We sell optical links for network switches and need our own 100G QSFP28 SR4 transceiver, the hot-pluggable module between a switch port and a multimode fibre cable. Data-centre technicians swap it from the aisle, with neighbouring modules in place.

1. Link: four lanes of 25.78 Gb/s each way, at 850 nm over 100 m of multimode fibre. It takes a 12-fibre MPO plug. Our side has two 0.7 mm guide pins, 4.6 mm apart.
2. Host fit to SFF-8661: body 18.35 x 8.5 mm, 52.4 mm from nose shoulder to tip. The cage's stop bears 48.2 mm from the shoulder, in a recess 15 mm wide and 1.6 mm deep in the heat sink face. The cage's two side spring tabs bear 29.6 mm ahead of the stop. The card edge is 16.4 x 1.0 mm with 38 contacts, 2.5 mm past the stop and 2.25 mm under the label face. The heat sink face is flat within 0.075 mm.
3. In front of the cage: at most 19 mm wide, 1.6 mm beyond the label face, 3.4 mm beyond the heat sink face and 70 mm forward of the shoulder.
4. Latched, it holds 125 N, even on one cage tab. It can be pushed home with 60 N.
5. With the cable unplugged, one straight pull of at most 30 N releases it, live and without tools. The cage tabs press with about 3 N each. The latch resets by itself.
6. The port takes the plug one way up only, holds 40 N on the cable and takes 11.8 N of ferrule push. It stays closed to dust in storage.
7. At most 2.5 W at 3.3 V. Case temperature is -40 to 85 °C, and a heat sink on one face does the cooling.
8. Radio noise stays within the switch's limits.
9. Mass at most 50 g.
10. 200,000 a year. This is a mid-priced product: buyers compare prices, but a failed link costs them more than the module.

**Design reasoning**

## What the cage leaves open

The standard fixes the body, the stop, the latch faces and the card edge. I can choose how the housing closes, how the latch lets go, and how light gets from the port to the chips. Positions are in mm: x runs rearwards from the nose shoulder, y from the centre line, and z up from the nose's lowest edge. The heat sink face is at z 2.7 and the label face at z 11.2.

The load cases are 125 N on one latch face, 60 N pushing home, 30 N on the release, 40 N on the cable and 11.8 N on the port ferrule.

| Choice | Taken | Rejected, and why |
|---|---|---|
| Housing | two zinc die castings | Aluminium is lighter, but the 50 g limit leaves room for zinc, which casts thin walls with longer die life |
| Rear closure | hooks | Screws: beside the card there is (18.35 - 16.4)/2 = 0.98 mm, less than an M1.6 thread |
| Release | long pull tab on a slider | A bail at the nose must swing in front of the port, where neighbours leave little finger room |
| Optics | lenses by the chips, with a fibre jumper to the port | Lenses at the port put plug forces on the alignment and need about 40 mm of fast track instead of 14 mm |
| Hot chips | backs toward the heat sink | Facing away, 1.1 W through 1 mm of bare laminate (0.3 W/mK, 14 mm²) costs about 260 K, so everything would hang on vias |
| Port | one-piece sleeve | A port cast into both shells has the seam, at z 8.3, running through its bore |

## Closing a housing beside a full-width card

Two toes on the cover slide under sloping hooks on the base at x 41.9 to 43.2. Two M1.6 screws pull the nose down, where there is width for them. They engage 3.5 mm of thread, over two diameters. Behind x 28 the cover's seam face is relieved, so the hooks bend it down slightly and the toes stay tight. Two 1.54 mm dowels on the base pass through notches in the board into the cover, so three pieces share one location.

## Holding 125 N, letting go under 30 N

The cage tabs bear on shoulders cast into both shells, so cable pull bypasses the slider. Each base shoulder offers a flat 1.5 mm high and 0.425 mm deep. All the load on one gives 125/(1.5 x 0.425) = 196 MPa, close to zinc's yield of about 220 MPa. The cover's equal shoulder on the same flank halves this if both touch.

The slider is 0.4 mm stainless strip: two arms in side channels, joined by a bridge under the nose. Narrow tails pass between the upper and lower shoulders. Pulled 1.9 mm, their 33° ramps lift the cage tabs. The hump stands 0.3 mm above the shoulder's flat, or 0.2 mm with the arm's play taken up, and a bevel lets the tab ride off. Ears on the arms then meet the ends of their grooves, and further pull withdraws the module.

Two coil springs return it. Each has a rate of 70,000 x 0.28⁴/(8 x 1.42³ x 9) = 2.1 N/mm, so the pair gives 3 N at home and 11 N pulled. With the cage tabs at a friction of 0.2, the pull is 11 + 2 x 3 x tan(33° + 11°) = 17 N.

The tab's rails drop below the plug so that fingers can reach it. Pushing home goes through two heels on the tab straight into the base, not through the slider.

## A port that carries the cable

The MPO plug enters a keyed zinc sleeve. Two plastic arms catch its flanks. They grow from a closed yoke behind the sleeve, so cable pull presses the yoke on the sleeve's back. A flange 7 mm wide passes the load into a groove in the base.

The port ferrule is bonded in the sleeve's neck. The bond sees 11.8/(17.8 x 5.7) = 0.12 MPa, and a shell rib stands behind it. The sleeve is bedded in silver epoxy and can sit 0.25 mm either way, which takes up the jumper's length tolerance.

## Light round a corner

Lasers and photodiodes face away from the board. They aren't in the model yet, only the room for them. A clear lens block collimates the light, turns it through 90° at a 45° face and focuses it on the jumper's inner ferrule; received light runs the other way. The block's pegs are loose in the board, so it is set for most light and then bonded. The ribbon lies in a 0.7 mm bow, because 30 mm of zinc grows 27e-6 x 65 x 30 = 0.05 mm between 20 and 85 °C.

## Two watts through one face

The two main chips take 1.1 and 0.9 W. A 12 W/mK pad, squeezed from 1.0 to 0.8 mm, joins their backs to a pedestal on the base. The drop across it is 1.1 x 0.0008/(12 x 14e-6) = 5 K at the hotter chip. A second pad takes heat from the board's other side to the cover.

## Closing the gaps to radio noise

The shells and the sleeve are nickel-plated. A conductive gasket fills the space round the port's neck, and foam strips lie in the seam beside the board.

## Pieces, materials and processes

| Piece | Material and process | What the process asks |
|---|---|---|
| Base, cover | zinc, hot-chamber die cast, nickel | draft inside; slides for flanks and hooks; screw holes drilled and tapped |
| Slider | stainless 304, progressive die | inside bends of one thickness, reliefs beside the fingers |
| Pull tab | PA6-GF30, moulded over the slider | holes in the strip for the plastic to key through |
| Return springs (2) | stainless wire, coiled | 3.1 mm solid, against 3.7 mm when pulled |
| Receptacle | zinc, die cast, nickel | drawn along its bore |
| Port latch | PBT-GF30, injection moulded | lies flat, so the hooks need no slides |
| Lens block | PPSU, precision moulded | posts and front lenses formed by one slide |
| Pin keeper | stainless 301, stamped | slots wider than the strip is thick |
| Board | FR4, four layers, hard gold contacts | ground planes close under the fast pairs |
| Port gasket, pads | filled silicone, die cut | plain outlines |
| Label | polyester, die cut | round corners |
| Dust plug | EPDM, moulded | hollow stub |

Bought: screws, fibre jumper with its ferrules, guide pins, chips and foam strip.

## Order of assembly

1. Mould the tab onto the slider, tilt it into the base, and lay in springs, chip pad and foam strips.
2. Bond the latch onto the receptacle's neck from behind, then push on the gasket.
3. Fit pins, keeper and lens block to the jumper. Align the block on the soldered board and bond it. Slide the port over the front ferrule and bond it.
4. Lay this set into the base, bedding the port in its epoxy, and add the second pad.
5. Hook in the cover, drive the screws, stick on the label and fit the dust plug.

## Check against the brief

| Need | Verdict |
|---|---|
| 1 Link | To be tested. Alignment must hold within about 0.01 mm, which ordinary moulding doesn't give; the lens tool is the main risk. FR4 is lossy at this speed; the loss over 14 mm of track must be worked out against the host's budget before release. Pins: met, 0.7 mm and 4.6 mm apart |
| 2 Host fit | Met as drawn, but for the contacts' lengths, which are my own and must be compared with the standard's drawing before boards are ordered. The stop's recess is 15.11 mm wide at its mouth, because draft takes 2 x 1.6 x tan(2°) = 0.11 mm and a 15 mm mouth would leave 14.9 mm at the floor. The 38 contacts lie 19 a face and take 18 x 0.8 + 0.6 = 15.0 mm of the card's 16.4 mm; grounds meet the host first, then power, then signals. Flatness is to be measured on plated castings |
| 3 Front envelope | Heights and length: met, at 1.5 and 2.7 mm beyond the faces and 62.7 mm forward when pulled. Width: to be tested, since 19.0 mm leaves no margin for moulding; the tab must be drawn narrower |
| 4 125 N hold, 60 N push | To be tested. The shoulder has about a tenth in hand when cool, but zinc loses about a quarter of its strength by 85 °C, so the flat must grow. In the push the tab's rails see about 45 MPa and the heels 14 MPa |
| 5 Release | 17 N estimated for the latch alone; the drag of the host's contacts and heat sink, which the same pull then meets, must be worked out, and both tested in a cage. Live: signals part first, grounds last. Reset: to be tested. The springs reach about 890 MPa before curvature correction, which is high for stainless wire, so the coils must be reworked with it included |
| 6 Port | Keyed: met, by one keyway 2.6 mm wide. 11.8 N: the bond's 0.12 MPa is slight beside epoxy's 10 MPa or so, but the hooks hold this push constantly, at about 100 x 11.8/40 = 30 MPa; their creep at 85 °C must be worked out. 40 N: to be tested, since a hook may see about 100 MPa and relies on the plug's sleeve to keep it shut; PBT-GF30 bears less than that at 85 °C, so the hooks need more section. Dust: to be tested, since the dust plug's cap overlaps the opening by only 0.05 mm above and below; the cap must be taller |
| 7 Power, heat | 2.02 W for the three chips, which leaves 0.48 W for the laser and photodiode arrays, still to be chosen: to be tested. Temperature to be tested; the pad alone puts the driver 5 K over the case |
| 8 Radio noise | To be tested |
| 9 Mass | Met: 44 g |
| 10 Volume, cost | The processes suit 200,000 a year; not costed |

design.py (build123d, millimetres) builds the pieces and their assembly, and ends with product, the parts list, where each made piece names the folder of its shop programs. Its other words: bodies: what moves as one, the first standing still; joins: how the copies of a body hold; joints: a tree, each at 0 in the pose drawn; holds_by: the pair that keeps a setting, or hand, or load; stops: copies that meet at the end of a range; followers: pushed along until they touch; springs: their two ends; order: each copy with the way it comes from, and how far; show: about six seconds of the product at work; stands: false if it is held, hung or bolted down; mounted: what a wall, door or bench holds; comes_out: pulls right out; part_of: the larger machine; limbs: a latch, tab or flap that bends as part of its piece; yearly: how many are made in a year; spec: the ratings, loads, sizes and flows of such a product; turn: leaves its place by turning; tools: tool points with their payload; tolerances: datums, sizes and fits that matter, by piece.

FILE: design.py
"""100G QSFP28 SR4 transceiver, lying label up. x runs from the pull tab to the contacts; x = 0 is the nose's shoulder."""
from functools import cache
from math import cos, radians, sin, tan, tau

from build123d import *


# Shells, outside: the QSFP module face of SFF-8661
BODY_W, BODY_H, TIP_X = 18.35, 8.5, 52.4
FLANK = BODY_W / 2
SINK_Z = 2.7  # the face that meets the cage's heat sink
TOP_Z = SINK_Z + BODY_H
SEAM_Z, SHELF_Z, EDGE_R = 8.3, 5.3, 0.25
NOSE_X, NOSE_W, NOSE_RISE, STEP_X = -15.9, 14.3, 1.5, -12.5
NOSE_Z = TOP_Z + NOSE_RISE
CHIN_Z = 2.45  # room for the tab's cross bar
LIP_X, LIP_W, LIP_T = 50.1, 13.7, 0.65
STOP_X, STOP_W, STOP_DEPTH = 48.2, 15.0, 1.6  # the hard stop of SFF-8661 ends a recess in the heat sink face
SHOULDER_X = STOP_X - 29.6  # the cage's tabs bear here; shoulder, dip and tail stand where SFF-8661 puts them
LEAD_L, LEAD_DEPTH = 0.6, 0.35  # once lifted, they ride off over this bevel
HOOK_X, TOE_X, POST_X, POST_Y, HOOK_Z, TOE_Z, TOE_R = 41.9, 43.2, 44.4, 8.3, 10.2, 9.55, 0.9
SPRUNG_X, TOE_RELIEF, TOE_BITE = 28.0, 0.16, 0.05  # from here the cover is a leaf that the hooks press down with 17 N
LABEL_X, LABEL_L, LABEL_W, LABEL_T, LABEL_R = 23.7, 29.2, 16.1, 0.1, 0.8
PANEL_X, PANEL_L, RECESS_W, RECESS_DEPTH = 4.3, 5.0, 16.9, 0.2
DENT_X, DENT_Y, DENT = 49.4, 5.6, 2.0
SCREW_X, SCREW_Y, SCREW_D, SCREW_L, HEAD_D, HEAD_H, HEAD_Z = -3.7, 6.8, 1.6, 7, 2.6, 0.7, 11.8
TAP_DRILL, TAP_DEPTH, DRILL_DEPTH = 1.25, 4.1, 4.9
PLAY, DRAFT, FINE_DRAFT, RULE_R = 0.1, 2, 0.6, 0.5

# Board: the card edge is 16.4 x 1.0, and lies 2.25 from the label face and 2.5 past the stop, SFF-8661
CARD_W, CARD_T, CARD_X, CARD_BEVEL = 16.4, 1.0, STOP_X + 2.5, 0.25
CONTACT_PITCH, CONTACT_W, CONTACT_T, CONTACT_BACK = 0.8, 0.6, 0.035, 2.9  # 19 on each face; the card's thickness counts over them
CONTACT_LEADS = (0.3, 0.7, 1.1)  # from the card's edge to grounds, power and signals, which meet the host in this order
BOARD_TOP = TOP_Z - 2.25
BOARD_Z = BOARD_TOP - CARD_T
BOARD_X, BOARD_W, MIDDLE_W, LEDGE = 12.0, 12.5, 15.2, 0.5  # the shells' ledges bear on bare laminate
BOARD_STEPS = [(23.45, BOARD_W / 2), (24.8, MIDDLE_W / 2), (38.8, MIDDLE_W / 2), (39.4, CARD_W / 2)]
KEY_X, KEY_Y, KEY_D, KEY_FIT, KEY_H, KEY_BOSS = 27.0, 6.75, 1.6, 0.06, 1.9, 2.6  # two dowels set board and cover on the base
SEAL_X0, SEAL_X1, SEAL_W, SEAL_H, SEAL_DEPTH = 5.0, 38.0, 0.7, 1.0, 0.62  # seam gaskets and their grooves
PAD_W, PAD_RIM, PAD_SQUEEZE = 9.0, 0.5, 0.2  # thermal pads
PAD_L, PAD_T, CHIP_PAD_L, CHIP_PAD_T = 4.0, 1.0, 9.0, 1.5  # one on the chips, toward the heat sink, and one behind them
FLOOR_Z, CEILING_Z = SINK_Z + 1.0, BOARD_TOP + CHIP_PAD_T * (1 - PAD_SQUEEZE)

# Release slider and its springs
SHEET, BEND_R, STROKE = 0.4, 0.4, 1.9
ARM_Y, ARM_Z, ARM_H, TAIL_H, TAIL_X = 8.95, 7.1, 5.2, 2.2, 20.5
RAMP, RAMP_RISE = 33, 0.8  # the tail's slope in degrees, and how far it lifts the cage's tab
DIP, DIP_X0, DIP_X1 = 0.75, 12.4, 14.5
LEG_X0, LEG_X1, LEG_Y, BRIDGE_Z, ANCHOR_D = -18.1, -14.1, 8.4, 0.95, 1.5  # inside the tab
ANCHOR_X = (LEG_X0 + LEG_X1) / 2
ARM_LINE = [(LEG_X0, LEG_Y), (-13.7, LEG_Y), (-12.8, ARM_Y), (DIP_X0, ARM_Y), (DIP_X1, ARM_Y - DIP),
            (SHOULDER_X, ARM_Y - DIP), (SHOULDER_X + RAMP_RISE / tan(radians(RAMP)), ARM_Y - DIP + RAMP_RISE),
            (TAIL_X, ARM_Y - 0.2)]  # middle of the sheet
END_GAP, CORNER_R = 0.3, 0.2
ARM_END_X, NOTCH_X, CHANNEL_Y = SHOULDER_X - END_GAP, TAIL_X + END_GAP + PLAY, ARM_Y - SHEET / 2 - PLAY
EAR_X, EAR_Z0, EAR_Z1 = 15.3, 3.5, 10.3  # ears in grooves of both shells hold the arms in and end the stroke
GROOVE_X, GROOVE_Y = EAR_X - STROKE, ARM_Y - DIP + SHEET / 2 + PLAY
WINDOW_X0, WINDOW_X1, RELIEF = 2.7, 6.5, 0.5
FINGER_X, FINGER_H, FINGER_TIP_Y = 3.5, 1.3, 6.35
SPRING_Y, SPRING_Z, SPRING_D, WIRE, COILS, SPRING_L, SPRING_FREE = 7.05, 7.35, 1.7, 0.28, 9, 5.6, 6.3  # both: 3 N home, 11 N pulled

# Pull tab
TAB_W, RAIL_W, TAB_X, TAB_TIP_X = 19.0, 2.2, STEP_X - 0.2, -60.8
TAB_EDGE = [(-24, TAB_W / 2), (-31.5, 9.15), (-39, 8.8), (-43, 9.0), (-47, 9.2), (TAB_TIP_X, 6.6)]  # ends of tangent arcs
GRIP_X, GRIP_W, GRIP_RIM, GRIP_DEPTH, TAB_R = -50.6, 11.8, 1.5, 0.5, 0.35
BAR_X, BAR_Z = -19.0, 2.2  # cross bar round the slider's bridge
HEEL_Y, HEEL_W, HEEL_H = 8.1, 0.9, 2.4  # heels rest on the base and push the module home
RAIL_TOP = [(-18, 12.5), (-24, 11.4), (-30, 8.2), (-36, 4.9), (-42, 3.2), (-48, 3.0), (-54, 3.9), (-61, 5.9)]
RAIL_BOTTOM = [(-16, 0), (-19, 0.5), (-22, 1.8), (-26, 2.8), (-31, 2.3), (-38, 1.0), (-45, 0.2), (-53, 1.3), (-61, 3.5)]
RAIL_ENDS = [(-1, 0), (-1, 0.3)]  # both curves leave level and end rising
TAB_BACK = [(TAB_X - 0.4, 0), (TAB_X, ARM_Z), (TAB_X - 0.1, RAIL_TOP[0][1])]

# Optical port, x from the plane where the fibres meet: MPO of IEC 61754-7, MT ferrule of IEC 61754-5
PORT_X, PORT_Z, PORT_W, PORT_H = -6.5, 7.75, 13.0, 8.1
PORT_FLOAT = 0.25  # the receptacle is bedded in silver epoxy where the jumper's length puts it, this far either way
MPO_W, MPO_H, KEYWAY_W, KEYWAY_H, MOUTH_W, MOUTH_H, MOUTH_L = 9.6, 5.0, 2.6, 0.7, 10.7, 6.8, 1.1
CATCH_X, CATCH_GAP, LATCH_L, LATCH_H, LATCH_T = -8.0, 8.6, 9.5, 2.5, 1.15
HOOK_SPAN, HOOK_L, HOOK_R = 10.7, 2.5, 0.17  # the plug's locking sleeve, 10.85 inside, slides over the hooks
MT_W, MT_H, MT_L, SHORT_MT_L, COLLAR_W, COLLAR_H, COLLAR_L = 6.4, 2.5, 8.0, 4.0, 7.0, 3.0, 2.0
PIN_D, PIN_PITCH, PIN_OUT, PIN_NECK = 0.7, 4.6, 2.2, 0.4
KEEPER_T, KEEPER_R, KEEPER_SLOT, KEEPER_GAP, KEEPER_DIP = 0.2, 0.3, PIN_NECK + PLAY, 3.3, 0.4
FIBRE_PITCH, RIBBON_W, RIBBON_T, RIBBON_L, BOW = 0.25, 3.1, 0.3, 23.0, 0.7
SLEEVE_W, SLEEVE_H, SLEEVE_L, WALL_X0, WALL_X1 = 11.5, 7.9, 5.0, 0.3, 1.1
FLANGE_W, FLANGE_T, FLANGE_DOWN, NECK_W, NECK_H = 7.0, 1.0, 1.0, 7.9, 4.1
KNEE_X, YOKE_X, YOKE_W, YOKE_H = 2.3, 3.1, 10.0, 6.2
GLAND_L, GLAND_W, GLAND_H, GASKET_T, SQUEEZE = 2.5, 10.5, 6.6, 1.5, 0.2

# Lens block, x from its front face
LENS_X, LENS_DROP = PORT_X + MT_L + RIBBON_L + SHORT_MT_L, 1.9
LENS_Z = BOARD_Z - LENS_DROP
LENS_L, LENS_W, LENS_H, POST_D, POST_L = 4.0, 11.6, 3.2, PIN_D - 0.008, 1.3
LENS_R, LENS_SAG, FOCUS = 0.25, 0.03, 0.38  # dies and fibres lie in the focus, at an index of 1.64
LASER_X, DIE_H = 1.9, 0.55  # a die with its submount or bumps
PEG_X, PEG_Y, PEG_D, PEG_HOLE = 2.0, 5.2, 0.7, 1.0  # loose, so that the block is set for most light and then bonded

# Chips: the two hot ones are flip chips that lie in the open behind the lens block, backs to the heat sink
CHIP_X, CHIP_Y, CHIP_L, CHIP_W = LENS_X + 6.1, 2.45, 3.5, 4.0
PAD_X, PAD_Z = CHIP_X - CHIP_L / 2, BOARD_Z - DIE_H - PAD_T * (1 - PAD_SQUEEZE)
CONTROLLER_X, CONTROLLER_W, CONTROLLER_H = 17.0, 3.0, 0.85

# Dust plug, x from the nose's front
CAP_W, CAP_H, CAP_T, HANDLE_W, HANDLE_H, HANDLE_L, HANDLE_T, WEB_T, DISH_D = 14.0, 8.2, 2.9, 9.8, 4.8, 11.8, 1.3, 1.8, 7.0

CUT, KEEP = Mode.SUBTRACT, Mode.INTERSECT
ON = (Align.CENTER, Align.CENTER, Align.MIN)
UNDER = (Align.CENTER, Align.CENTER, Align.MAX)
UP, DOWN = (0, 0, 1), (0, 0, -1)


def outline(plane, points, r=0):
    with BuildSketch(plane) as s:
        Polygon(*points, align=None)
        if r:
            fillet(s.vertices(), r)
    return s.sketch


def plan(z, half, r=0):
    """A level outline, mirrored about the centre line."""
    return outline(Plane.XY.offset(z), [(x, -y) for x, y in half] + half[::-1], r)


def section(x, w, h, r, z=0):
    with BuildSketch(Plane.YZ.offset(x)) as s:
        with Locations((0, z)):
            RectangleRounded(w, h, r)
    return s.sketch


def drafted(sketch, height, angle, r=0):
    """A level sketch drawn up or down by height, narrowing on the way; r rounds the far edges."""
    level = Plane(sketch.center(), z_dir=(0, 0, height))
    with BuildPart() as p:
        extrude(sketch, height, dir=UP)
        draft(p.faces().filter_by(Axis.Z, reverse=True), level, angle)
        if r:
            fillet(p.faces().sort_by(Axis(level.origin, level.z_dir))[-1].edges(), r)
    return p.part


def block(x0, x1, w, z0, z1, mode=Mode.ADD, y=0):
    """A block w wide on the centre line, or a pair at +y and -y."""
    with Locations(*{((x0 + x1) / 2, s * y, z0) for s in (1, -1)}):
        Box(x1 - x0, w, z1 - z0, align=ON, mode=mode)


def pair(x, y, z=0):
    return Locations((x, y, z), (x, -y, z))


def beside(gap):
    """The steps in the board's edge, moved outward by gap."""
    return [(x - gap * tan(radians(22.5)), y + gap) for x, y in BOARD_STEPS]


def seal_plan(z, side, room=0):
    """A seam gasket's way along the board's edge."""
    inner, outer = ([(SEAL_X0 - room, a[1]), a, b, (SEAL_X1 + room, b[1])]
                    for a, b, *_ in (beside(1.5 * PLAY - room), beside(1.5 * PLAY + SEAL_W + room)))
    return outline(Plane.XY.offset(z), [(x, side * y) for x, y in inner + outer[::-1]])


@cache
def housing():
    """Both shells as one body, before the seam parts them."""
    wall, yoke, rib = PORT_X + WALL_X1, PORT_X + YOKE_X, PORT_X + MT_L + KEEPER_T + PORT_FLOAT + PLAY
    bulkhead, sleeve, band, dip = yoke + GLAND_L, SLEEVE_W / 2 + 0.25, GLAND_W / 2, CHANNEL_Y - DIP
    bay = [(rib + 1.1, band), (4.8, band), (5.8, BOARD_W / 2 - LEDGE), *beside(-LEDGE), (HOOK_X - 0.5, CARD_W / 2 - LEDGE)]
    rooms = [  # half outline at the seam, floor, ceiling
        ([(NOSE_X - 1, PORT_W / 2), (-7.5, PORT_W / 2), (-6.5, sleeve), (wall + 0.6, sleeve)], PORT_Z - PORT_H / 2, PORT_Z + PORT_H / 2),
        ([(wall - 1, band), (bulkhead, band)], PORT_Z - GLAND_H / 2, PORT_Z + GLAND_H / 2),
        ([(bulkhead + 1.2, band), (rib, band)], FLOOR_Z, PORT_Z + COLLAR_H / 2 + 2 * PLAY),  # its ceiling holds the keeper on
        (bay, FLOOR_Z, CEILING_Z)]
    with BuildPart() as p:
        extrude(outline(Plane.XZ, [(STEP_X, 0), (0, SINK_Z), (TIP_X, SINK_Z), (TIP_X, SHELF_Z), (POST_X, SHELF_Z), (POST_X, TOP_Z),
                                   (0, TOP_Z), (-NOSE_RISE, NOSE_Z), (STEP_X, NOSE_Z)]), FLANK, both=True)
        chamfer(p.edges().filter_by(Axis.Y).group_by(Axis.X)[-1], 0.4)
        fillet([e for e in p.edges() if abs(e.center().Y) > 1 and e.bounding_box().size.X > 1], EDGE_R)
        block(NOSE_X, STEP_X, NOSE_W, CHIN_Z, NOSE_Z)
        track = [(STEP_X, CHANNEL_Y), (DIP_X0 - STROKE, CHANNEL_Y), (DIP_X1 - STROKE, dip), (SHOULDER_X, dip),
                 (SHOULDER_X, FLANK - LEAD_DEPTH), (SHOULDER_X + LEAD_L, FLANK), (STEP_X, FLANK)]
        groove = [(dip, EAR_Z0 - PLAY), (GROOVE_Y, EAR_Z0 - PLAY), (GROOVE_Y, EAR_Z1 + PLAY), (dip, EAR_Z1 + PLAY), (dip - PLAY, SEAM_Z)]
        for s in (1, -1):  # channels for the slider's arms, ending at the latch shoulders, and grooves for its ears
            extrude(outline(Plane.XY.offset(ARM_Z), [(x, s * y) for x, y in track]), ARM_H / 2 + PLAY, both=True, mode=CUT)
            extrude(outline(Plane.YZ.offset(GROOVE_X), [(s * y, z) for y, z in groove]), SHOULDER_X - GROOVE_X, dir=(1, 0, 0), mode=CUT)
        block(SHOULDER_X, NOTCH_X, 2, ARM_Z - TAIL_H / 2 - PLAY, SEAM_Z, CUT, y=dip + 1)
        for half, floor, ceiling in rooms:
            for z in (floor, ceiling):
                add(drafted(plan(SEAM_Z, half, 0.6), z - SEAM_Z, DRAFT, 0.35), mode=CUT)
        # seats of the port latch, the receptacle and the board, and ways for ribbon and tracks
        knee = [(-7.2, sleeve + PLAY), (wall + PORT_FLOAT + PLAY, sleeve + PLAY), (PORT_X + KNEE_X + PORT_FLOAT + PLAY, YOKE_W / 2)]
        extrude(plan(PORT_Z, knee), LATCH_H / 2 + PLAY, both=True, mode=CUT)
        block(wall - FLANGE_T - PORT_FLOAT, wall + PORT_FLOAT, FLANGE_W + 2 * PLAY, PORT_Z - PORT_H / 2 - FLANGE_DOWN, PORT_Z, CUT)
        block(yoke, rib - 1, NECK_W + 2 * PLAY, PORT_Z - NECK_H / 2 - PLAY, PORT_Z + NECK_H / 2 + PLAY, CUT)
        block(0, rib + 2, PIN_PITCH + PIN_D + 0.4, PORT_Z - 0.6, PORT_Z + 0.7, CUT)
        seat = [(BOARD_X - 0.3, BOARD_W / 2 + PLAY), *beside(PLAY), (POST_X, POST_Y)]
        extrude(plan(BOARD_Z, seat), CARD_T + 2 * PLAY, dir=UP, mode=CUT)
        block(HOOK_X - 2, POST_X, CARD_W - 2 * LEDGE + PLAY, BOARD_Z - 0.2, BOARD_TOP + 0.2, CUT)
    return p.part


def seam(gap=0, relief=0, bite=0):
    """All on the cover's side of the seam, seen from the flank. Screwing the nose down levers the toes tight under the hooks."""
    rise = bite + gap * (HOOK_Z - TOE_Z) / (TOE_X - HOOK_X)
    with BuildSketch(Plane.XZ) as s:
        Polygon((NOSE_X, SEAM_Z), (SPRUNG_X, SEAM_Z), (TOE_X - gap, SEAM_Z + relief), (TOE_X - gap, TOE_Z + rise),
                (HOOK_X - gap, HOOK_Z + rise), (HOOK_X - gap, NOSE_Z), (NOSE_X, NOSE_Z), align=None)
        fillet(s.vertices().group_by(Axis.X)[-1].sort_by(Axis.Y)[0], TOE_R + gap)
    return s.sketch


def pedestal(x, length, foot, seat, rim, ahead):
    """A boss that presses a thermal pad, with a rim that keeps it in place"""
    half = PAD_W / 2 + 0.85
    with BuildPart() as p:
        add(drafted(plan(foot, [(x - ahead, half), (x + length + 0.85, half)], 0.5), seat + rim - foot, DRAFT))
        block(x - PLAY, x + length + PLAY, PAD_W + 2 * PLAY, *sorted((seat, seat + rim)), CUT)
    return p.part


def base_casting():
    pocket, back = SPRING_D + 2 * PLAY, FINGER_X + SHEET + END_GAP
    with BuildPart() as p:
        add(housing())
        extrude(seam(), FLANK, both=True, mode=CUT)
        block(HOOK_X, POST_X, 2 * POST_Y, SEAM_Z, TOP_Z, CUT)
        mouth = STOP_W / 2 + STOP_DEPTH * tan(radians(DRAFT))  # so that draft leaves the full width at the floor
        add(drafted(plan(SINK_Z, [(STOP_X, mouth), (TIP_X + 1, mouth)], 0.6), STOP_DEPTH, DRAFT, EDGE_R), mode=CUT)
        fillet(p.edges(Select.LAST).group_by(Axis.Z)[0], EDGE_R)
        with BuildSketch(Plane.XY.offset(SHELF_Z)):
            with pair(DENT_X, DENT_Y):
                RectangleRounded(DENT, DENT, 0.35)
        extrude(amount=-1.2, taper=5, mode=CUT)
        # spring pockets, and slots in which the slider's fingers run free
        block(FINGER_X - SPRING_L, back, pocket, SEAM_Z - pocket, SEAM_Z, CUT, y=SPRING_Y)
        block(FINGER_X - STROKE - END_GAP - PLAY, back, 2, SEAM_Z - pocket, SEAM_Z, CUT, y=SPRING_Y + 1)
        block(HOOK_X - 1, POST_X - 0.8, 4.4, BOARD_Z - 0.9, BOARD_Z, CUT)  # room for the inlet capacitor
        for s in (1, -1):
            extrude(seal_plan(SEAM_Z, s, PLAY / 2), SEAL_DEPTH, dir=DOWN, mode=CUT)
        add(pedestal(PAD_X, PAD_L, FLOOR_Z, PAD_Z, PAD_RIM, PLAY))
        fillet(p.edges(Select.LAST).group_by(Axis.Z)[0], 0.35)
        with pair(KEY_X, KEY_Y, FLOOR_Z):
            Cone(KEY_D / 2 + 0.25, KEY_D / 2 + PLAY, BOARD_Z - FLOOR_Z, align=ON)
        with pair(KEY_X, KEY_Y, BOARD_Z):
            Cylinder((KEY_D - KEY_FIT) / 2, KEY_H, align=ON)
        chamfer(p.edges(Select.LAST).group_by(Axis.Z)[-1], 0.3)
    return p.part


def make_base():
    with BuildPart() as p:
        add(base_casting())
        with pair(SCREW_X, SCREW_Y, SEAM_Z):
            Cylinder(SCREW_D / 2, TAP_DEPTH, align=UNDER, mode=CUT)
            Cylinder(TAP_DRILL / 2, DRILL_DEPTH, align=UNDER, mode=CUT)
    return p.part


def make_cover():
    back = HOOK_X + 0.5
    with BuildPart() as p:
        add(housing())
        extrude(seam(PLAY, TOE_RELIEF, TOE_BITE), FLANK, both=True, mode=KEEP)
        block(back, POST_X, 2 * POST_Y, SEAM_Z, TOP_Z, CUT)
        block(HOOK_X - 0.4, back, 2 * (POST_Y - PLAY), TOE_Z, TOP_Z)
        with BuildSketch(Plane.XY.offset(TOP_Z)) as lip:
            add(plan(0, [(back, POST_Y - PLAY), (POST_X, POST_Y - PLAY), (POST_X, LIP_W / 2), (LIP_X, LIP_W / 2)]))
            fillet(lip.vertices().group_by(Axis.X)[-1], 0.6)
        extrude(amount=-LIP_T)
        with BuildSketch(Plane.XY.offset(TOP_Z)):
            with Locations((LABEL_X, 0)):
                RectangleRounded(LABEL_L + 1.1, RECESS_W, 0.7)
            with Locations((PANEL_X, 0)):
                RectangleRounded(PANEL_L, RECESS_W, 1.2)
        extrude(amount=-RECESS_DEPTH, mode=CUT)
        add(pedestal(LENS_X, CHIP_PAD_L, CEILING_Z + PLAY, CEILING_Z, -PAD_RIM, 0.85))
        with pair(KEY_X, KEY_Y, BOARD_TOP + PLAY):
            Cone(KEY_BOSS / 2, KEY_BOSS / 2 + PLAY, CEILING_Z - BOARD_TOP, align=ON)
        with BuildSketch(Plane.XY.offset(BOARD_TOP + PLAY)):  # a hole and a short slot take the dowels
            with Locations((KEY_X, -KEY_Y)):
                Circle(KEY_D / 2)
            with Locations((KEY_X, KEY_Y)):
                SlotCenterToCenter(2 * PLAY, KEY_D, rotation=90)
        extrude(amount=KEY_H - CARD_T + PLAY, mode=CUT)
        with pair(SCREW_X, SCREW_Y, HEAD_Z):
            Cylinder(HEAD_D / 2 + PLAY, NOSE_Z - HEAD_Z, align=ON, mode=CUT)
            Cone(SCREW_D / 2 + 0.17, SCREW_D / 2 + PLAY, HEAD_Z - SEAM_Z, align=UNDER, mode=CUT)
    return p.part


def strip(plane, line):
    """The edge view of sheet that is bent along a line."""
    with BuildSketch(plane) as s:
        with BuildLine():
            FilletPolyline(*line, radius=BEND_R + SHEET / 2)
        trace(line_width=SHEET)
    return s.sketch

def make_slider():
    root, finger, bridge = FINGER_X - BEND_R, FINGER_X + SHEET / 2, BRIDGE_Z + SHEET / 2
    with BuildPart() as p:
        extrude(strip(Plane.XY.offset(ARM_Z), ARM_LINE), ARM_H, both=True)
        lower, upper = ([(BAR_X, ARM_Z + s * ARM_H / 2), (EAR_X, ARM_Z + s * ARM_H / 2), (EAR_X, ear), (ARM_END_X, ear),
                         (ARM_END_X, ARM_Z + s * TAIL_H / 2), (NOTCH_X, ARM_Z + s * TAIL_H / 2)] for s, ear in ((-1, EAR_Z0), (1, EAR_Z1)))
        extrude(outline(Plane.XZ, lower + upper[::-1], CORNER_R), TAB_W, both=True, mode=KEEP)
        with BuildSketch(Plane.XZ) as cuts:
            with Locations(((root + WINDOW_X1) / 2, SPRING_Z)):
                Rectangle(WINDOW_X1 - root, FINGER_H + 2 * RELIEF)
            fillet(cuts.vertices().group_by(Axis.X)[-1], 0.5)
            with Locations(*[(root, SPRING_Z + s * (FINGER_H + RELIEF) / 2) for s in (1, -1)]):
                SlotOverall(2 * (root - WINDOW_X0), RELIEF)
        extrude(amount=-TAB_W, mode=CUT)
        extrude(strip(Plane.XY.offset(SPRING_Z), [(WINDOW_X0, ARM_Y), (finger, ARM_Y), (finger, FINGER_TIP_Y)]), FINGER_H / 2, both=True)
        extrude(strip(Plane.YZ.offset(ANCHOR_X), [(0, bridge), (LEG_Y, bridge), (LEG_Y, ARM_Z)]), (LEG_X1 - LEG_X0) / 2, both=True)
        mirror(about=Plane.XZ)
        with Locations((ANCHOR_X, 0, ARM_Z)):  # the tab's plastic keys through these holes
            Cylinder(ANCHOR_D / 2, TAB_W, mode=CUT)
            Cylinder(ANCHOR_D / 2, TAB_W, rotation=(90, 0, 0), mode=CUT)
    return p.part


def rail_side(drop=0):
    with BuildSketch(Plane.XZ.shift_origin((0, 0, -drop)).offset(-TAB_W)) as s:
        with BuildLine():
            for curve in (RAIL_TOP, RAIL_BOTTOM):
                Spline(*curve, tangents=RAIL_ENDS)
            Line(RAIL_TOP[-1], RAIL_BOTTOM[-1])
            Polyline(RAIL_BOTTOM[0], *TAB_BACK, RAIL_TOP[0])
        make_face()
    return s.sketch


def tab_plan(z, inset, front, r):
    """The tab from above, drawn in by inset at both sides and cut off at front."""
    edge = [(x, y - inset) for x, y in TAB_EDGE]
    with BuildSketch(Plane.XY.offset(z)) as s:
        with BuildLine():
            last = Polyline((0, 0), (0, edge[0][1]), edge[0])
            for point in edge[1:]:
                last = TangentArc(last @ 1, point, tangent=last % 1)
            Line(edge[-1], (TAB_TIP_X, 0))
            mirror(about=Plane.XZ)
        make_face()
        Rectangle(-2 * front, 2 * TAB_W, mode=KEEP)
        fillet(s.vertices().group_by(Axis.X)[0], r)
    return s.sketch


@cache
def tab_form():
    inset = RAIL_W - NOSE_Z * tan(radians(FINE_DRAFT))
    with BuildPart() as grip:
        extrude(rail_side(GRIP_DEPTH), 2 * TAB_W)
        add(drafted(plan(NOSE_Z, [(GRIP_X, GRIP_W / 2), (GRIP_X + 4, GRIP_W / 2 + 3.5), (5, TAB_W)], 2), -NOSE_Z - 2, FINE_DRAFT), mode=CUT)
    with BuildPart() as opening:
        add(drafted(tab_plan(NOSE_Z, inset, TAB_TIP_X + GRIP_RIM, 1.4), -NOSE_Z - 0.2, FINE_DRAFT))
        add(grip.part, mode=CUT)
    with BuildPart() as bar:
        add(drafted(plan(-1, [(BAR_X, LEG_Y), (0, LEG_Y)]), BAR_Z + 1, DRAFT))
        extrude(rail_side(), 2 * TAB_W, mode=KEEP)
    with BuildPart() as p:
        add(drafted(tab_plan(-0.1, 0, TAB_TIP_X, 2.8), NOSE_Z, FINE_DRAFT))
        extrude(rail_side(), 2 * TAB_W, mode=KEEP)
        add(opening.part, mode=CUT)
        tops = [f for f in p.faces() if f.bounding_box().max.Z > ARM_Z and f.normal_at().Z > 0.5]
        fillet([e for f in tops for e in f.edges() if e.length > 2.2], TAB_R)
        add(bar.part)
        block(TAB_X - 0.3, STEP_X, HEEL_W, ARM_Z - HEEL_H / 2, ARM_Z + HEEL_H / 2, y=HEEL_Y)
    return p.part


def make_pull_tab():
    with BuildPart() as p:
        add(tab_form())
        add(make_slider(), mode=CUT)
    return p.part


def make_spring():
    with BuildPart() as p:
        Cylinder(SPRING_D / 2, SPRING_L, align=ON)
        Hole(SPRING_D / 2 - WIRE)
    return p.part


def make_receptacle():
    """Keyed MPO sleeve with a funnel. The port ferrule is bonded in its neck, collar to the neck's end, so that catches and fibres share one datum."""
    end, front = MT_L - COLLAR_L, (-1, 0, 0)
    with BuildPart() as p:
        extrude(section(WALL_X1, SLEEVE_W, SLEEVE_H, 0.8), SLEEVE_L + WALL_X1, dir=front, taper=FINE_DRAFT)
        block(WALL_X1 - FLANGE_T, WALL_X1, FLANGE_W, -SLEEVE_H / 2 - FLANGE_DOWN, 0)
        extrude(section(WALL_X1, NECK_W, NECK_H, 0.6), end - WALL_X1, taper=FINE_DRAFT)
        extrude(section(WALL_X0, MPO_W, MPO_H, 0.4), SLEEVE_L + 1, dir=front, taper=-FINE_DRAFT, mode=CUT)
        loft([section(-SLEEVE_L, MOUTH_W, MOUTH_H, 0.6), section(MOUTH_L - SLEEVE_L, MPO_W, MPO_H, 0.6)], mode=CUT)
        extrude(section(WALL_X0, KEYWAY_W, 2 * KEYWAY_H, 0.2, -MPO_H / 2), SLEEVE_L + 1, dir=front, taper=-FINE_DRAFT, mode=CUT)
        extrude(section(WALL_X0, MT_W + PLAY, MT_H + PLAY, 0.1), end, taper=-FINE_DRAFT, mode=CUT)
        block(-SLEEVE_L, WALL_X1, 2, -LATCH_H / 2 - PLAY, LATCH_H / 2 + PLAY, CUT, y=CATCH_GAP / 2 - PLAY + 1)
    return p.part


def make_port_latch():
    """Two arms that catch the MPO plug's flanks, on a closed yoke that bears on the receptacle's back."""
    inner, hook, outer = MPO_W / 2, CATCH_GAP / 2, MPO_W / 2 + LATCH_T
    with BuildPart() as p:
        with BuildSketch() as arm:
            Polygon((KNEE_X, hook), (KNEE_X, YOKE_W / 2), (WALL_X1 + 0.2, outer), (CATCH_X / 2, outer), (HOOK_L - LATCH_L, HOOK_SPAN / 2),
                    (-LATCH_L, HOOK_SPAN / 2), (CATCH_X - 0.3, hook), (CATCH_X, hook), (CATCH_X + inner - hook, inner),
                    (WALL_X0 - PLAY, inner), (WALL_X1, hook), align=None)
            fillet(arm.vertices().sort_by(Axis.X)[0], HOOK_R)
        extrude(amount=LATCH_H / 2, both=True)
        mirror(about=Plane.XZ)
        block(WALL_X1, YOKE_X, YOKE_W, -YOKE_H / 2, YOKE_H / 2)
        extrude(section(WALL_X1, NECK_W + PLAY, NECK_H + PLAY, 0.6), YOKE_X, mode=CUT)
    return p.part


def make_gasket():
    with BuildPart() as p:
        with BuildSketch():
            RectangleRounded(GLAND_W + 2 * SQUEEZE, GLAND_H + 2 * SQUEEZE, RULE_R)
            RectangleRounded(NECK_W - SQUEEZE, NECK_H - SQUEEZE, RULE_R, mode=CUT)
        extrude(amount=GASKET_T)
    return p.part


def make_seam_gasket():
    with BuildPart() as p:
        extrude(seal_plan(0, 1), SEAL_H / 2, both=True)
    return p.part


def make_ferrule(length=MT_L):
    with BuildPart() as p:
        block(0, length, MT_W, -MT_H / 2, MT_H / 2)
        block(length - COLLAR_L, length, COLLAR_W, -COLLAR_H / 2, COLLAR_H / 2)
        with BuildSketch(Plane.YZ):
            with GridLocations(PIN_PITCH, 0, 2, 1):
                Circle(PIN_D / 2)
        extrude(amount=length, mode=CUT)
    return p.part


def make_short_ferrule():
    return make_ferrule(SHORT_MT_L)


def make_ribbon():
    """Twelve fibres in the free bow of a clamped strip, R30 at least; its 0.07 of slack outlasts the shells' growth of 0.045 at 85 C."""
    shares = [k / 20 for k in range(21)]
    line = [(RIBBON_L * t, (LENS_Z - PORT_Z) * (t - sin(tau * t) / tau) - BOW * (1 - cos(tau * t)) / 2) for t in shares]
    with BuildPart() as p:
        with BuildSketch(Plane.XZ):
            with BuildLine():
                upper, lower = [Spline(*[(x, z + s * RIBBON_T / 2) for x, z in line], tangents=[(1, 0), (1, 0)], tangent_scalars=[1, 1])
                                for s in (1, -1)]
                for end in (0, 1):
                    Line(upper @ end, lower @ end)
            make_face()
        extrude(amount=RIBBON_W / 2, both=True)
    return p.part


def make_guide_pin():
    r, neck, head = PIN_D / 2, PIN_NECK / 2, MT_L + KEEPER_T + 0.02
    with BuildPart() as p:
        revolve(outline(Plane.XY, [(-PIN_OUT, 0), (head + 0.5, 0), (head + 0.5, r), (head, r), (head, neck), (MT_L, neck), (MT_L, r),
                                   (0.4 - PIN_OUT, r), (-PIN_OUT, neck)]), Axis.X)
    return p.part


def make_pin_keeper():
    with BuildPart() as p:
        with BuildSketch():
            RectangleRounded(COLLAR_W, COLLAR_H, KEEPER_R)
            with Locations((0, COLLAR_H / 2)):
                RectangleRounded(KEEPER_GAP, COLLAR_H + 2 * KEEPER_DIP, 0.2, mode=CUT)
                with GridLocations(PIN_PITCH, 0, 2, 1):
                    SlotCenterToCenter(COLLAR_H, KEEPER_SLOT, rotation=90, mode=CUT)
        extrude(amount=KEEPER_T)
    return p.part


def make_lens_block():
    """Two rows of lenses and a 45 degree mirror between the dies and fibres 1 to 4 and 9 to 12."""
    back, die, recess, centre = LENS_DROP - LENS_H, LENS_DROP - DIE_H, FOCUS + LENS_SAG, FOCUS + LENS_R
    lanes = [(k - 5.5) * FIBRE_PITCH for k in (0, 1, 2, 3, 8, 9, 10, 11)]
    with BuildPart() as p:
        block(0, LENS_L, LENS_W, back, LENS_DROP)
        draft(p.faces().filter_by(Axis.Y) + p.faces().sort_by(Axis.X)[-1:], Plane.XY.offset(LENS_DROP).reverse(), 1)
        extrude(plan(die - recess, [(1, LENS_W / 2 - 1.2), (LENS_L - 1, LENS_W / 2 - 1.2)], 0.4), DIE_H + recess, dir=UP, mode=CUT)
        extrude(outline(Plane.XZ, [(LASER_X + back, back), (LASER_X + 0.8, back), (LASER_X + 0.7, 0.2), (LASER_X + 0.2, 0.2)]), 2, both=True, mode=CUT)
        extrude(section(0, 3.4, 0.7, 0.2), recess, mode=CUT)
        with Locations(*[at for y in lanes for at in ((centre, y, 0), (LASER_X, y, die - centre))]):
            Sphere(LENS_R, rotation=(90, 45, 0))
        with Locations(*[Pos(0, s * PIN_PITCH / 2) * Rot(0, -90, 0) for s in (1, -1)]):
            Cylinder(POST_D / 2, POST_L, align=ON)
        chamfer(p.edges().group_by(Axis.X)[0], 0.15)
        with pair(PEG_X, PEG_Y, LENS_DROP):
            Cylinder(PEG_D / 2, 0.8, align=ON)
    return p.part


def make_board():
    """The optics hang from its lower face, which looks toward the base."""
    with BuildPart() as p:
        with BuildSketch() as s:
            add(plan(0, [(BOARD_X, BOARD_W / 2), *BOARD_STEPS, (CARD_X, CARD_W / 2)]))
            fillet(s.vertices().filter_by_position(Axis.X, 0, CARD_X - 1), 0.8)
            chamfer(s.vertices().group_by(Axis.X)[-1], 0.3)
            with pair(KEY_X, KEY_Y + 1):
                SlotCenterToCenter(2 + PLAY, KEY_D, rotation=90, mode=CUT)
            with pair(LENS_X + PEG_X, PEG_Y):
                Circle(PEG_HOLE / 2, mode=CUT)
        extrude(amount=CARD_T)
        chamfer(p.edges().filter_by(Axis.Y).group_by(Axis.X)[-1], CARD_BEVEL)
        for z, power in ((0, (0,)), (CARD_T, (0, 1))):  # bare laminate lies lower round the contacts; every third is a ground
            with BuildSketch(Plane.XY.offset(z)):
                with Locations((CARD_X - CONTACT_BACK / 2, 0)):
                    Rectangle(CONTACT_BACK, BODY_W)
                for k in range(-9, 10):
                    lead = CONTACT_LEADS[1 if k in power else 2 if k % 3 else 0]
                    with Locations((CARD_X - (CONTACT_BACK + lead) / 2, k * CONTACT_PITCH)):
                        Rectangle(CONTACT_BACK - lead, CONTACT_W, mode=CUT)
            extrude(amount=CONTACT_T, both=True, mode=CUT)
    return p.part


def make_chip(length=CHIP_L, width=CHIP_W, height=DIE_H):
    with BuildPart() as p:
        Box(length, width, height, align=UNDER)
    return p.part


def make_controller():
    return make_chip(CONTROLLER_W, CONTROLLER_W, CONTROLLER_H)


def make_thermal_pad(length=PAD_L, thickness=PAD_T):
    with BuildPart() as p:
        with BuildSketch():
            RectangleRounded(length, PAD_W, RULE_R)
        extrude(amount=thickness)
    return p.part


def make_chip_pad():
    return make_thermal_pad(CHIP_PAD_L, CHIP_PAD_T)


def make_label():
    with BuildPart() as p:
        with BuildSketch():
            RectangleRounded(LABEL_L, LABEL_W, LABEL_R)
        extrude(amount=LABEL_T)
    return p.part


def make_dust_plug():
    stub, catch, flank = PORT_X - NOSE_X - 0.7, PORT_X - NOSE_X + CATCH_X, (CATCH_GAP - PLAY) / 2
    with BuildPart() as p:
        block(-HANDLE_L, -1, HANDLE_W, -HANDLE_H / 2, HANDLE_H / 2)
        fillet(p.edges().group_by(Axis.X)[0], 0.3)
        middle, length = (HANDLE_T - HANDLE_L - CAP_T) / 2, HANDLE_L - HANDLE_T - CAP_T
        with BuildSketch(Plane.XZ):
            with pair(middle, WEB_T / 2 + 2):
                RectangleRounded(length, 4, 1.3)
        extrude(amount=HANDLE_W, both=True, mode=CUT)
        with Locations(*[(middle, 0, s * (WEB_T / 2 + 0.7)) for s in (1, -1)]):
            Cylinder(DISH_D / 2, 2, mode=CUT)
        extrude(section(0, CAP_W, CAP_H, 0.5), -CAP_T)
        fillet([e for e in p.edges().filter_by(Axis.Z) if abs(e.center().Y) > HANDLE_W / 2 + 1 and e.center().X < -1], 0.3)
        # hollow stub, tight in the sleeve and clear of the pins, with a swell behind each catch
        extrude(section(0, 2 * flank, MPO_H + 0.3, 0.6), stub)
        chamfer(p.edges().group_by(Axis.X)[-1], 0.4)
        extrude(plan(0, [(catch, flank), (catch + 0.4, flank + 0.4), (catch + 1.4, flank + 0.4), (catch + 2.6, flank)]), LATCH_H / 2, both=True)
        extrude(section(stub, 6, 2.6, 0.5), -6, mode=CUT)
    return p.part


def make_screw():
    with BuildPart() as p:
        Cylinder(HEAD_D / 2, HEAD_H, align=ON)
        fillet(p.edges().sort_by(Axis.Z)[-1], 0.2)
        Cylinder(SCREW_D / 2, SCREW_L, align=UNDER)
        with BuildSketch(Plane.XY.offset(HEAD_H)):  # T5 socket
            Circle(0.74)
            with PolarLocations(0.8, 6):
                Circle(0.27, mode=CUT)
        extrude(amount=-0.55, mode=CUT)
    return p.part


if __name__ == "__main__":
    port, lens = Pos(PORT_X, 0, PORT_Z), Pos(LENS_X, 0, LENS_Z)
    across, bulge = Location(Plane.YZ), PAD_SQUEEZE / 2
    screw, spring, seal, pin = make_screw(), make_spring(), make_seam_gasket(), make_guide_pin()
    assembly = Compound(children=[
        Location() * make_base(),  # Base shell-1
        Location() * make_cover(),  # Cover shell-1
        *[Pos(SCREW_X, s * SCREW_Y, HEAD_Z) * screw for s in (-1, 1)],  # Screw
        Location() * make_slider(),  # Release slider-1
        Location() * make_pull_tab(),  # Pull tab-1
        *[Pos(FINGER_X - SPRING_L, s * SPRING_Y, SPRING_Z) * across * spring for s in (-1, 1)],  # Return spring
        port * make_receptacle(),  # Receptacle-1
        port * make_port_latch(),  # Port latch-1
        port * Pos(YOKE_X, 0, 0) * across * make_gasket(),  # EMI gasket-1
        *[Pos(0, 0, SEAM_Z - SEAL_DEPTH / 2) * Rot(turn, 0, 0) * seal for turn in (180, 0)],  # Seam gasket
        port * make_ferrule(),  # MT ferrule-1
        lens * Rot(0, 0, 180) * make_short_ferrule(),  # Short MT ferrule-1
        port * Pos(MT_L, 0, 0) * make_ribbon(),  # Fibre ribbon-1
        *[port * Pos(0, s * PIN_PITCH / 2, 0) * pin for s in (-1, 1)],  # Guide pin
        port * Pos(MT_L, 0, 0) * across * Rot(0, 0, 180) * make_pin_keeper(),  # Pin keeper-1
        lens * make_lens_block(),  # Lens block-1
        Pos(0, 0, BOARD_TOP) * Rot(180, 0, 0) * make_board(),  # Circuit board-1
        Pos(CHIP_X, -CHIP_Y, BOARD_Z) * make_chip(),  # Sending chip-1
        Pos(CHIP_X, CHIP_Y, BOARD_Z) * make_chip(),  # Receiving chip-1
        Pos(CONTROLLER_X, 0, BOARD_Z) * make_controller(),  # Controller chip-1
        Pos(PAD_X + PAD_L / 2, 0, PAD_Z - bulge * PAD_T) * make_thermal_pad(),  # Thermal pad-1
        Pos(LENS_X + CHIP_PAD_L / 2, 0, BOARD_TOP - bulge * CHIP_PAD_T) * make_chip_pad(),  # Chip thermal pad-1
        Pos(LABEL_X, 0, TOP_Z - RECESS_DEPTH) * make_label(),  # Label-1
        Pos(NOSE_X, 0, PORT_Z) * make_dust_plug(),  # Dust plug-1
    ])

JUMPER = "MT to short MT fibre jumper, 12 x bend-insensitive OM4 50/125, 35.0 to 35.3 mm"
CHIPS = ["Sending chip-1", "Receiving chip-1", "Controller chip-1"]
SHOULDER = [SHOULDER_X, -GROOVE_Y - PLAY, ARM_Z - 2]  # where a cage tab bears
STOP = [STOP_X, 0, SINK_Z + STOP_DEPTH / 2]  # where the cage's stop bears
product = {
    "name": "100G QSFP28 SR4 optical transceiver",
    "yearly": 200000,
    "part_of": "network switch",
    "stands": False,
    "mounted": ["Base shell-1"],  # both shells slide and latch in the host's cage

    "pieces": {
        "Base shell": {"folder": "base", "material": "zinc", "finish": "nickel"},
        "Cover shell": {"folder": "cover", "material": "zinc", "finish": "nickel"},
        "Screw": {"bought": "low head T5 screw M1.6x7, stainless A2, thread lock", "material": "stainless steel 304", "finish": "stainless steel",
                  "threads": [{"male": True, "d": SCREW_D, "pitch": 0.35, "from": [0, 0, 0], "to": [0, 0, -SCREW_L]}]},
        "Release slider": {"folder": "slider", "material": "stainless steel 304", "finish": "stainless steel"},  # half-hard strip, 470 MPa
        "Pull tab": {"folder": "pull_tab", "material": "PA6-GF30", "finish": "#e6c592 plastic"},
        "Return spring": {"folder": "spring", "material": "stainless steel 304", "finish": "stainless steel"},
        "Receptacle": {"folder": "receptacle", "material": "zinc", "finish": "nickel"},
        "Port latch": {"folder": "port_latch", "material": "PBT-GF30", "finish": "black plastic"},
        "EMI gasket": {"folder": "gasket", "material": "silicone", "finish": "dark grey rubber"},  # nickel-graphite filled
        "Seam gasket": {"bought": "conductive foam EMI strip 0.7 x 1, cut to 33.5", "material": "foam", "finish": "dark grey rubber", "grams": 0.01},
        "MT ferrule": {"bought": JUMPER, "material": "PPS-GF40", "finish": "black plastic", "grams": 0.25},
        "Short MT ferrule": {"bought": JUMPER, "material": "PPS-GF40", "finish": "black plastic", "grams": 0.13},
        "Fibre ribbon": {"bought": JUMPER, "finish": "#4fc3c7 plastic", "grams": 0.02},
        "Guide pin": {"bought": "MT guide pin 0.7, grooved, IEC 61754-5", "material": "stainless steel 420", "finish": "stainless steel"},
        "Pin keeper": {"folder": "pin_keeper", "material": "stainless spring steel 301", "finish": "stainless steel"},
        "Lens block": {"folder": "lens_block", "material": "PPSU", "finish": "clear"},
        "Circuit board": {"folder": "board", "material": "FR4", "finish": "green"},
        "Sending chip": {"bought": "flip chip, 4 x 25G retimer and VCSEL driver, 3.3 V 1.1 W", "finish": "dark grey plastic", "grams": 0.02},
        "Receiving chip": {"bought": "flip chip, 4 x 25G amplifier and retimer, 3.3 V 0.9 W", "finish": "dark grey plastic", "grams": 0.02},
        "Controller chip": {"bought": "ATtiny1616-M, VQFN 20, 3.3 V 0.02 W", "finish": "dark grey plastic", "grams": 0.02},
        "Thermal pad": {"folder": "thermal_pad", "material": "silicone", "finish": "#a9b4d0 rubber"},  # ceramic filled, 12 W/mK
        "Chip thermal pad": {"folder": "chip_pad", "material": "silicone", "finish": "#a9b4d0 rubber"},  # the same
        "Label": {"folder": "label", "material": "PET", "finish": "white plastic"},
        "Dust plug": {"folder": "dust_plug", "material": "rubber EPDM", "finish": "black rubber"},
    },
    "bodies": {"shell": ["Base shell-1"], "slider": ["Release slider-1", "Pull tab-1"], "plug": ["Dust plug-1"]},
    "joins": [["Pull tab-1", "Release slider-1", "overmould"], ["Lens block-1", "Circuit board-1", "glue"],
              ["Short MT ferrule-1", "Lens block-1", "glue"], ["MT ferrule-1", "Receptacle-1", "glue"], ["Port latch-1", "Receptacle-1", "glue"],
              ["Receptacle-1", "Base shell-1", "glue"], ["Label-1", "Cover shell-1", "glue"],
              *[[chip, "Circuit board-1", "solder"] for chip in CHIPS]],
    "joints": [
        {"name": "release", "type": "slide", "on": "shell", "moves": "slider", "at": [FINGER_X, 0, ARM_Z], "axis": [-1, 0, 0], "range": [0, STROKE]},
        {"name": "uncap", "type": "slide", "on": "shell", "moves": "plug", "at": [NOSE_X, 0, PORT_Z], "axis": [-1, 0, 0], "range": [0, 14],
         "comes_out": True, "holds_by": ["Dust plug-1", "Receptacle-1"]}],
    "stops": [{"joint": "release", "at": 0, "between": ["Pull tab-1", "Base shell-1"]},
              {"joint": "release", "at": STROKE, "between": ["Release slider-1", "Base shell-1"]},
              {"joint": "uncap", "at": 0, "between": ["Dust plug-1", "Base shell-1"]}],
    "limbs": [{"name": name, "of": "Port latch-1", "box": [[-LATCH_L - 1, min(0, s * FLANK), -LATCH_H], [0, max(0, s * FLANK), LATCH_H]],
               "at": [0, s * (MPO_W + LATCH_T) / 2, 0], "axis": [0, 0, -s], "range": [0, 3.6]}
              for name, s in (("near catch", -1), ("far catch", 1))],  # as far as an MPO plug spreads them
    "followers": [{"joint": name, "between": [name, "Dust plug-1"], "toward": -1} for name in ("near catch", "far catch")],
    "springs": [{"copy": f"Return spring-{n}", "from": ["shell", [FINGER_X - SPRING_L, s * SPRING_Y, SPRING_Z]],
                 "to": ["slider", [FINGER_X, s * SPRING_Y, SPRING_Z]]} for n, s in ((1, -1), (2, 1))],
    "order": [
        {"put": ["Base shell-1"]},
        {"group": "release", "steps": [{"put": ["Release slider-1"]}, {"put": ["Pull tab-1"], "from": [-1, 0, 0], "travel": 8}]},  # moulded on
        {"put": ["@release"], "turn": {"at": [TAB_X - 0.3, 0, BAR_Z], "axis": [0, -1, 0], "angle": 10}, "path": [[-6, 0, 0], [0, 0, 20]]},
        {"put": ["Return spring-1", "Return spring-2"], "from": [0, 0, 1], "travel": 10},
        {"put": ["Thermal pad-1", "Seam gasket-1", "Seam gasket-2"], "from": [0, 0, 1], "travel": 10},
        {"group": "port", "steps": [
            {"put": ["Receptacle-1"]},
            {"put": ["Port latch-1"], "from": [1, 0, 0], "travel": 18},
            {"put": ["EMI gasket-1"], "from": [1, 0, 0], "travel": 8}]},
        {"group": "jumper", "steps": [
            {"put": ["MT ferrule-1", "Fibre ribbon-1", "Short MT ferrule-1"]},
            {"put": ["Guide pin-1", "Guide pin-2"], "from": [-1, 0, 0], "travel": 12},
            {"put": ["Pin keeper-1"], "from": [0, 0, 1], "travel": 6},
            {"put": ["Lens block-1"], "from": [1, 0, 0], "travel": 4}]},
        {"group": "optics", "steps": [
            {"put": ["Circuit board-1"]},
            {"put": CHIPS, "from": [0, 0, -1], "travel": 3},
            {"put": ["@jumper"], "from": [0, 0, -1], "travel": 8},  # set for most light through its own fibres
            {"put": ["@port"], "from": [-1, 0, 0], "travel": 12}]},
        {"put": ["@optics"], "from": [0, 0, 1], "travel": 15},
        {"put": ["Chip thermal pad-1"], "from": [0, 0, 1], "travel": 8},
        {"put": ["Cover shell-1"], "turn": {"at": [HOOK_X, 0, HOOK_Z], "axis": [0, 1, 0], "angle": 5}, "path": [[-2, 0, 0.2], [0, 0, 12]]},
        {"put": ["Screw-1", "Screw-2"], "from": [0, 0, 1], "travel": 10},
        {"put": ["Label-1"], "from": [0, 0, 1], "travel": 5},
        {"put": ["Dust plug-1"], "path": [[-11, 0, 0], [0, 0, 12]]}],
    "show": [{"move": {"uncap": 14}, "seconds": 1.5}, {"move": {"release": STROKE}, "seconds": 1}, {"move": {"release": 0}, "seconds": 0.5},
             {"move": {"release": STROKE}, "seconds": 1}, {"move": {"release": 0}, "seconds": 0.5}, {"move": {"uncap": 0}, "seconds": 1.5}],
    "tolerances": {
        "Base shell": {  # from seam, flank and latch shoulder: heat sink face, width, card ledge, pad seat, stops, hooks and dowels
            "datums": [[KEY_X, ARM_Y, SEAM_Z], [KEY_X, -FLANK, ARM_Z], SHOULDER],
            "features": [{"at": [KEY_X, 0, SINK_Z], "place": 0.05, "ra": 1.6}, {"at": [KEY_X, FLANK, ARM_Z], "place": 0.1},
                         {"at": STOP, "place": 0.1},
                         {"at": [CHIP_X, (MIDDLE_W - LEDGE) / 2, BOARD_Z], "place": 0.06}, {"at": [CHIP_X, 0, PAD_Z], "place": 0.05},
                         *[{"at": [GROOVE_X, s * (ARM_Y - DIP), EAR_Z0 + 0.4], "place": 0.06} for s in (-1, 1)],
                         *[{"at": [(HOOK_X + TOE_X) / 2, s * CHANNEL_Y, (HOOK_Z + TOE_Z) / 2], "place": 0.06} for s in (-1, 1)],
                         *[{"at": [KEY_X, s * KEY_Y, BOARD_TOP], "d": KEY_D - KEY_FIT, "size": [-0.03, 0.03], "position": 0.1} for s in (-1, 1)]]},
        "Cover shell": {  # from seam, flank and latch shoulder: height, width, toes and dowel hole
            "datums": [[KEY_X, ARM_Y, SEAM_Z], [KEY_X, -FLANK, TOE_Z], [SHOULDER_X, -GROOVE_Y - PLAY, ARM_Z + 2]],
            "features": [{"at": [HOOK_X - 1, 0, TOP_Z], "place": 0.05}, {"at": [KEY_X, FLANK, TOE_Z], "place": 0.1},
                         *[{"at": [(HOOK_X + TOE_X) / 2, s * CHANNEL_Y, (HOOK_Z + TOE_Z) / 2 + TOE_BITE], "place": 0.06} for s in (-1, 1)],
                         {"at": [KEY_X, -KEY_Y, TOE_Z], "d": KEY_D, "size": [0, 0.06], "position": 0.1}]},
        "Release slider": {  # from an arm's face, its edge and its ear: depth of the dip, and height of the arm
            "datums": [[0, -ARM_Y - SHEET / 2, ARM_Z], [0, -ARM_Y, ARM_Z - ARM_H / 2], [EAR_X, DIP - ARM_Y, EAR_Z0 + 0.5]],
            "features": [{"at": [EAR_X, DIP - ARM_Y - SHEET / 2, ARM_Z], "place": 0.1}, {"at": [0, -ARM_Y, ARM_Z + ARM_H / 2], "place": 0.1}]},
        "Receptacle": {  # from its back and two walls of the plug's bore: the other two, and the ferrule's bore and seat
            "datums": [[WALL_X1, 0, MPO_H / 2 + 0.5], [-1, 0, MPO_H / 2], [-1, -MPO_W / 2, 1.8]],
            "features": [{"at": at, "place": 0.05} for at in ([-1, 3, -MPO_H / 2], [-1, MPO_W / 2, 1.8], [1, 0, (MT_H + PLAY) / 2],
                                                              [1, (MT_W + PLAY) / 2, 0], [MT_L - COLLAR_L, 0, NECK_H / 2 - 0.4])]},
        "Port latch": {  # from the yoke's face and window: the hooks' backs, which pass in the plug's sleeve
            "datums": [[WALL_X1, 0, YOKE_H / 2 - 0.5], [KNEE_X, (NECK_W + PLAY) / 2, 0]],
            "features": [{"at": [CATCH_X, s * HOOK_SPAN / 2, 0], "place": 0.07} for s in (-1, 1)]},
        "Lens block": {  # optical moulding: posts and lenses are cut in one diamond-turned insert, within 0.003 of each other
            "datums": [[0, 4, 0], [LENS_L - 0.5, PEG_Y, LENS_DROP]],
            "features": [{"at": [-POST_L / 2, s * PIN_PITCH / 2, 0], "d": POST_D, "size": [-0.002, 0.002], "position": 0.005} for s in (-1, 1)]},
        "Circuit board": {  # the card edge of SFF-8661, and the notches' flanks from it
            "datums": [[POST_X, 0, CARD_T], [POST_X, -CARD_W / 2, CARD_T / 2], [CARD_X, 0, CARD_T / 2]],
            "features": [{"at": [POST_X, CARD_W / 2, CARD_T / 2], "place": 0.1}, {"at": [POST_X, 0, 0], "place": 0.1},
                         *[{"at": [KEY_X + KEY_D / 2, s * (KEY_Y + 0.4), CARD_T / 2], "place": 0.06} for s in (-1, 1)]]}},
    "spec": {"size": [TIP_X - TAB_TIP_X, TAB_W, NOSE_Z], "grams": 44, "volts": 3.3, "watts": 2.5, "celsius": [-40, 85],
             "mates": [["Base shell-1", "QSFP module"], ["MT ferrule-1", "MT ferrule"]],
             "swap": {"pull": [-1, 0, 0], "grip": "Pull tab-1", "release": "release", "tools": False},
             "work": [{"drive": "release", "by": "finger", "out": "release", "travel": STROKE}],
             "loads": [{"joint": "release", "newtons": 30}, {"on": "Pull tab-1", "newtons": 30, "way": [-1, 0, 0]},
                       {"on": "Pull tab-1", "newtons": 60, "way": [1, 0, 0]},  # pushed home, against connector and hard stop
                       {"on": "Circuit board-1", "newtons": 60, "way": [-1, 0, 0], "at": [CARD_X, 0, BOARD_Z + CARD_T / 2]},
                       {"on": "Cover shell-1", "newtons": 60, "way": [-1, 0, 0], "at": [LIP_X, 0, TOP_Z - LIP_T / 2]},
                       {"on": "Base shell-1", "newtons": 60, "way": [-1, 0, 0], "at": STOP},
                       {"on": "Base shell-1", "newtons": 125, "way": [1, 0, 0], "at": SHOULDER},  # all on one shoulder
                       *[{"on": "Port latch-1", "newtons": 20, "way": [-1, 0, 0], "at": [PORT_X + CATCH_X, s * CATCH_GAP / 2, PORT_Z]}
                         for s in (-1, 1)],  # 40 N on the cable
                       {"on": "MT ferrule-1", "newtons": 11.8, "way": [1, 0, 0]}]},
}
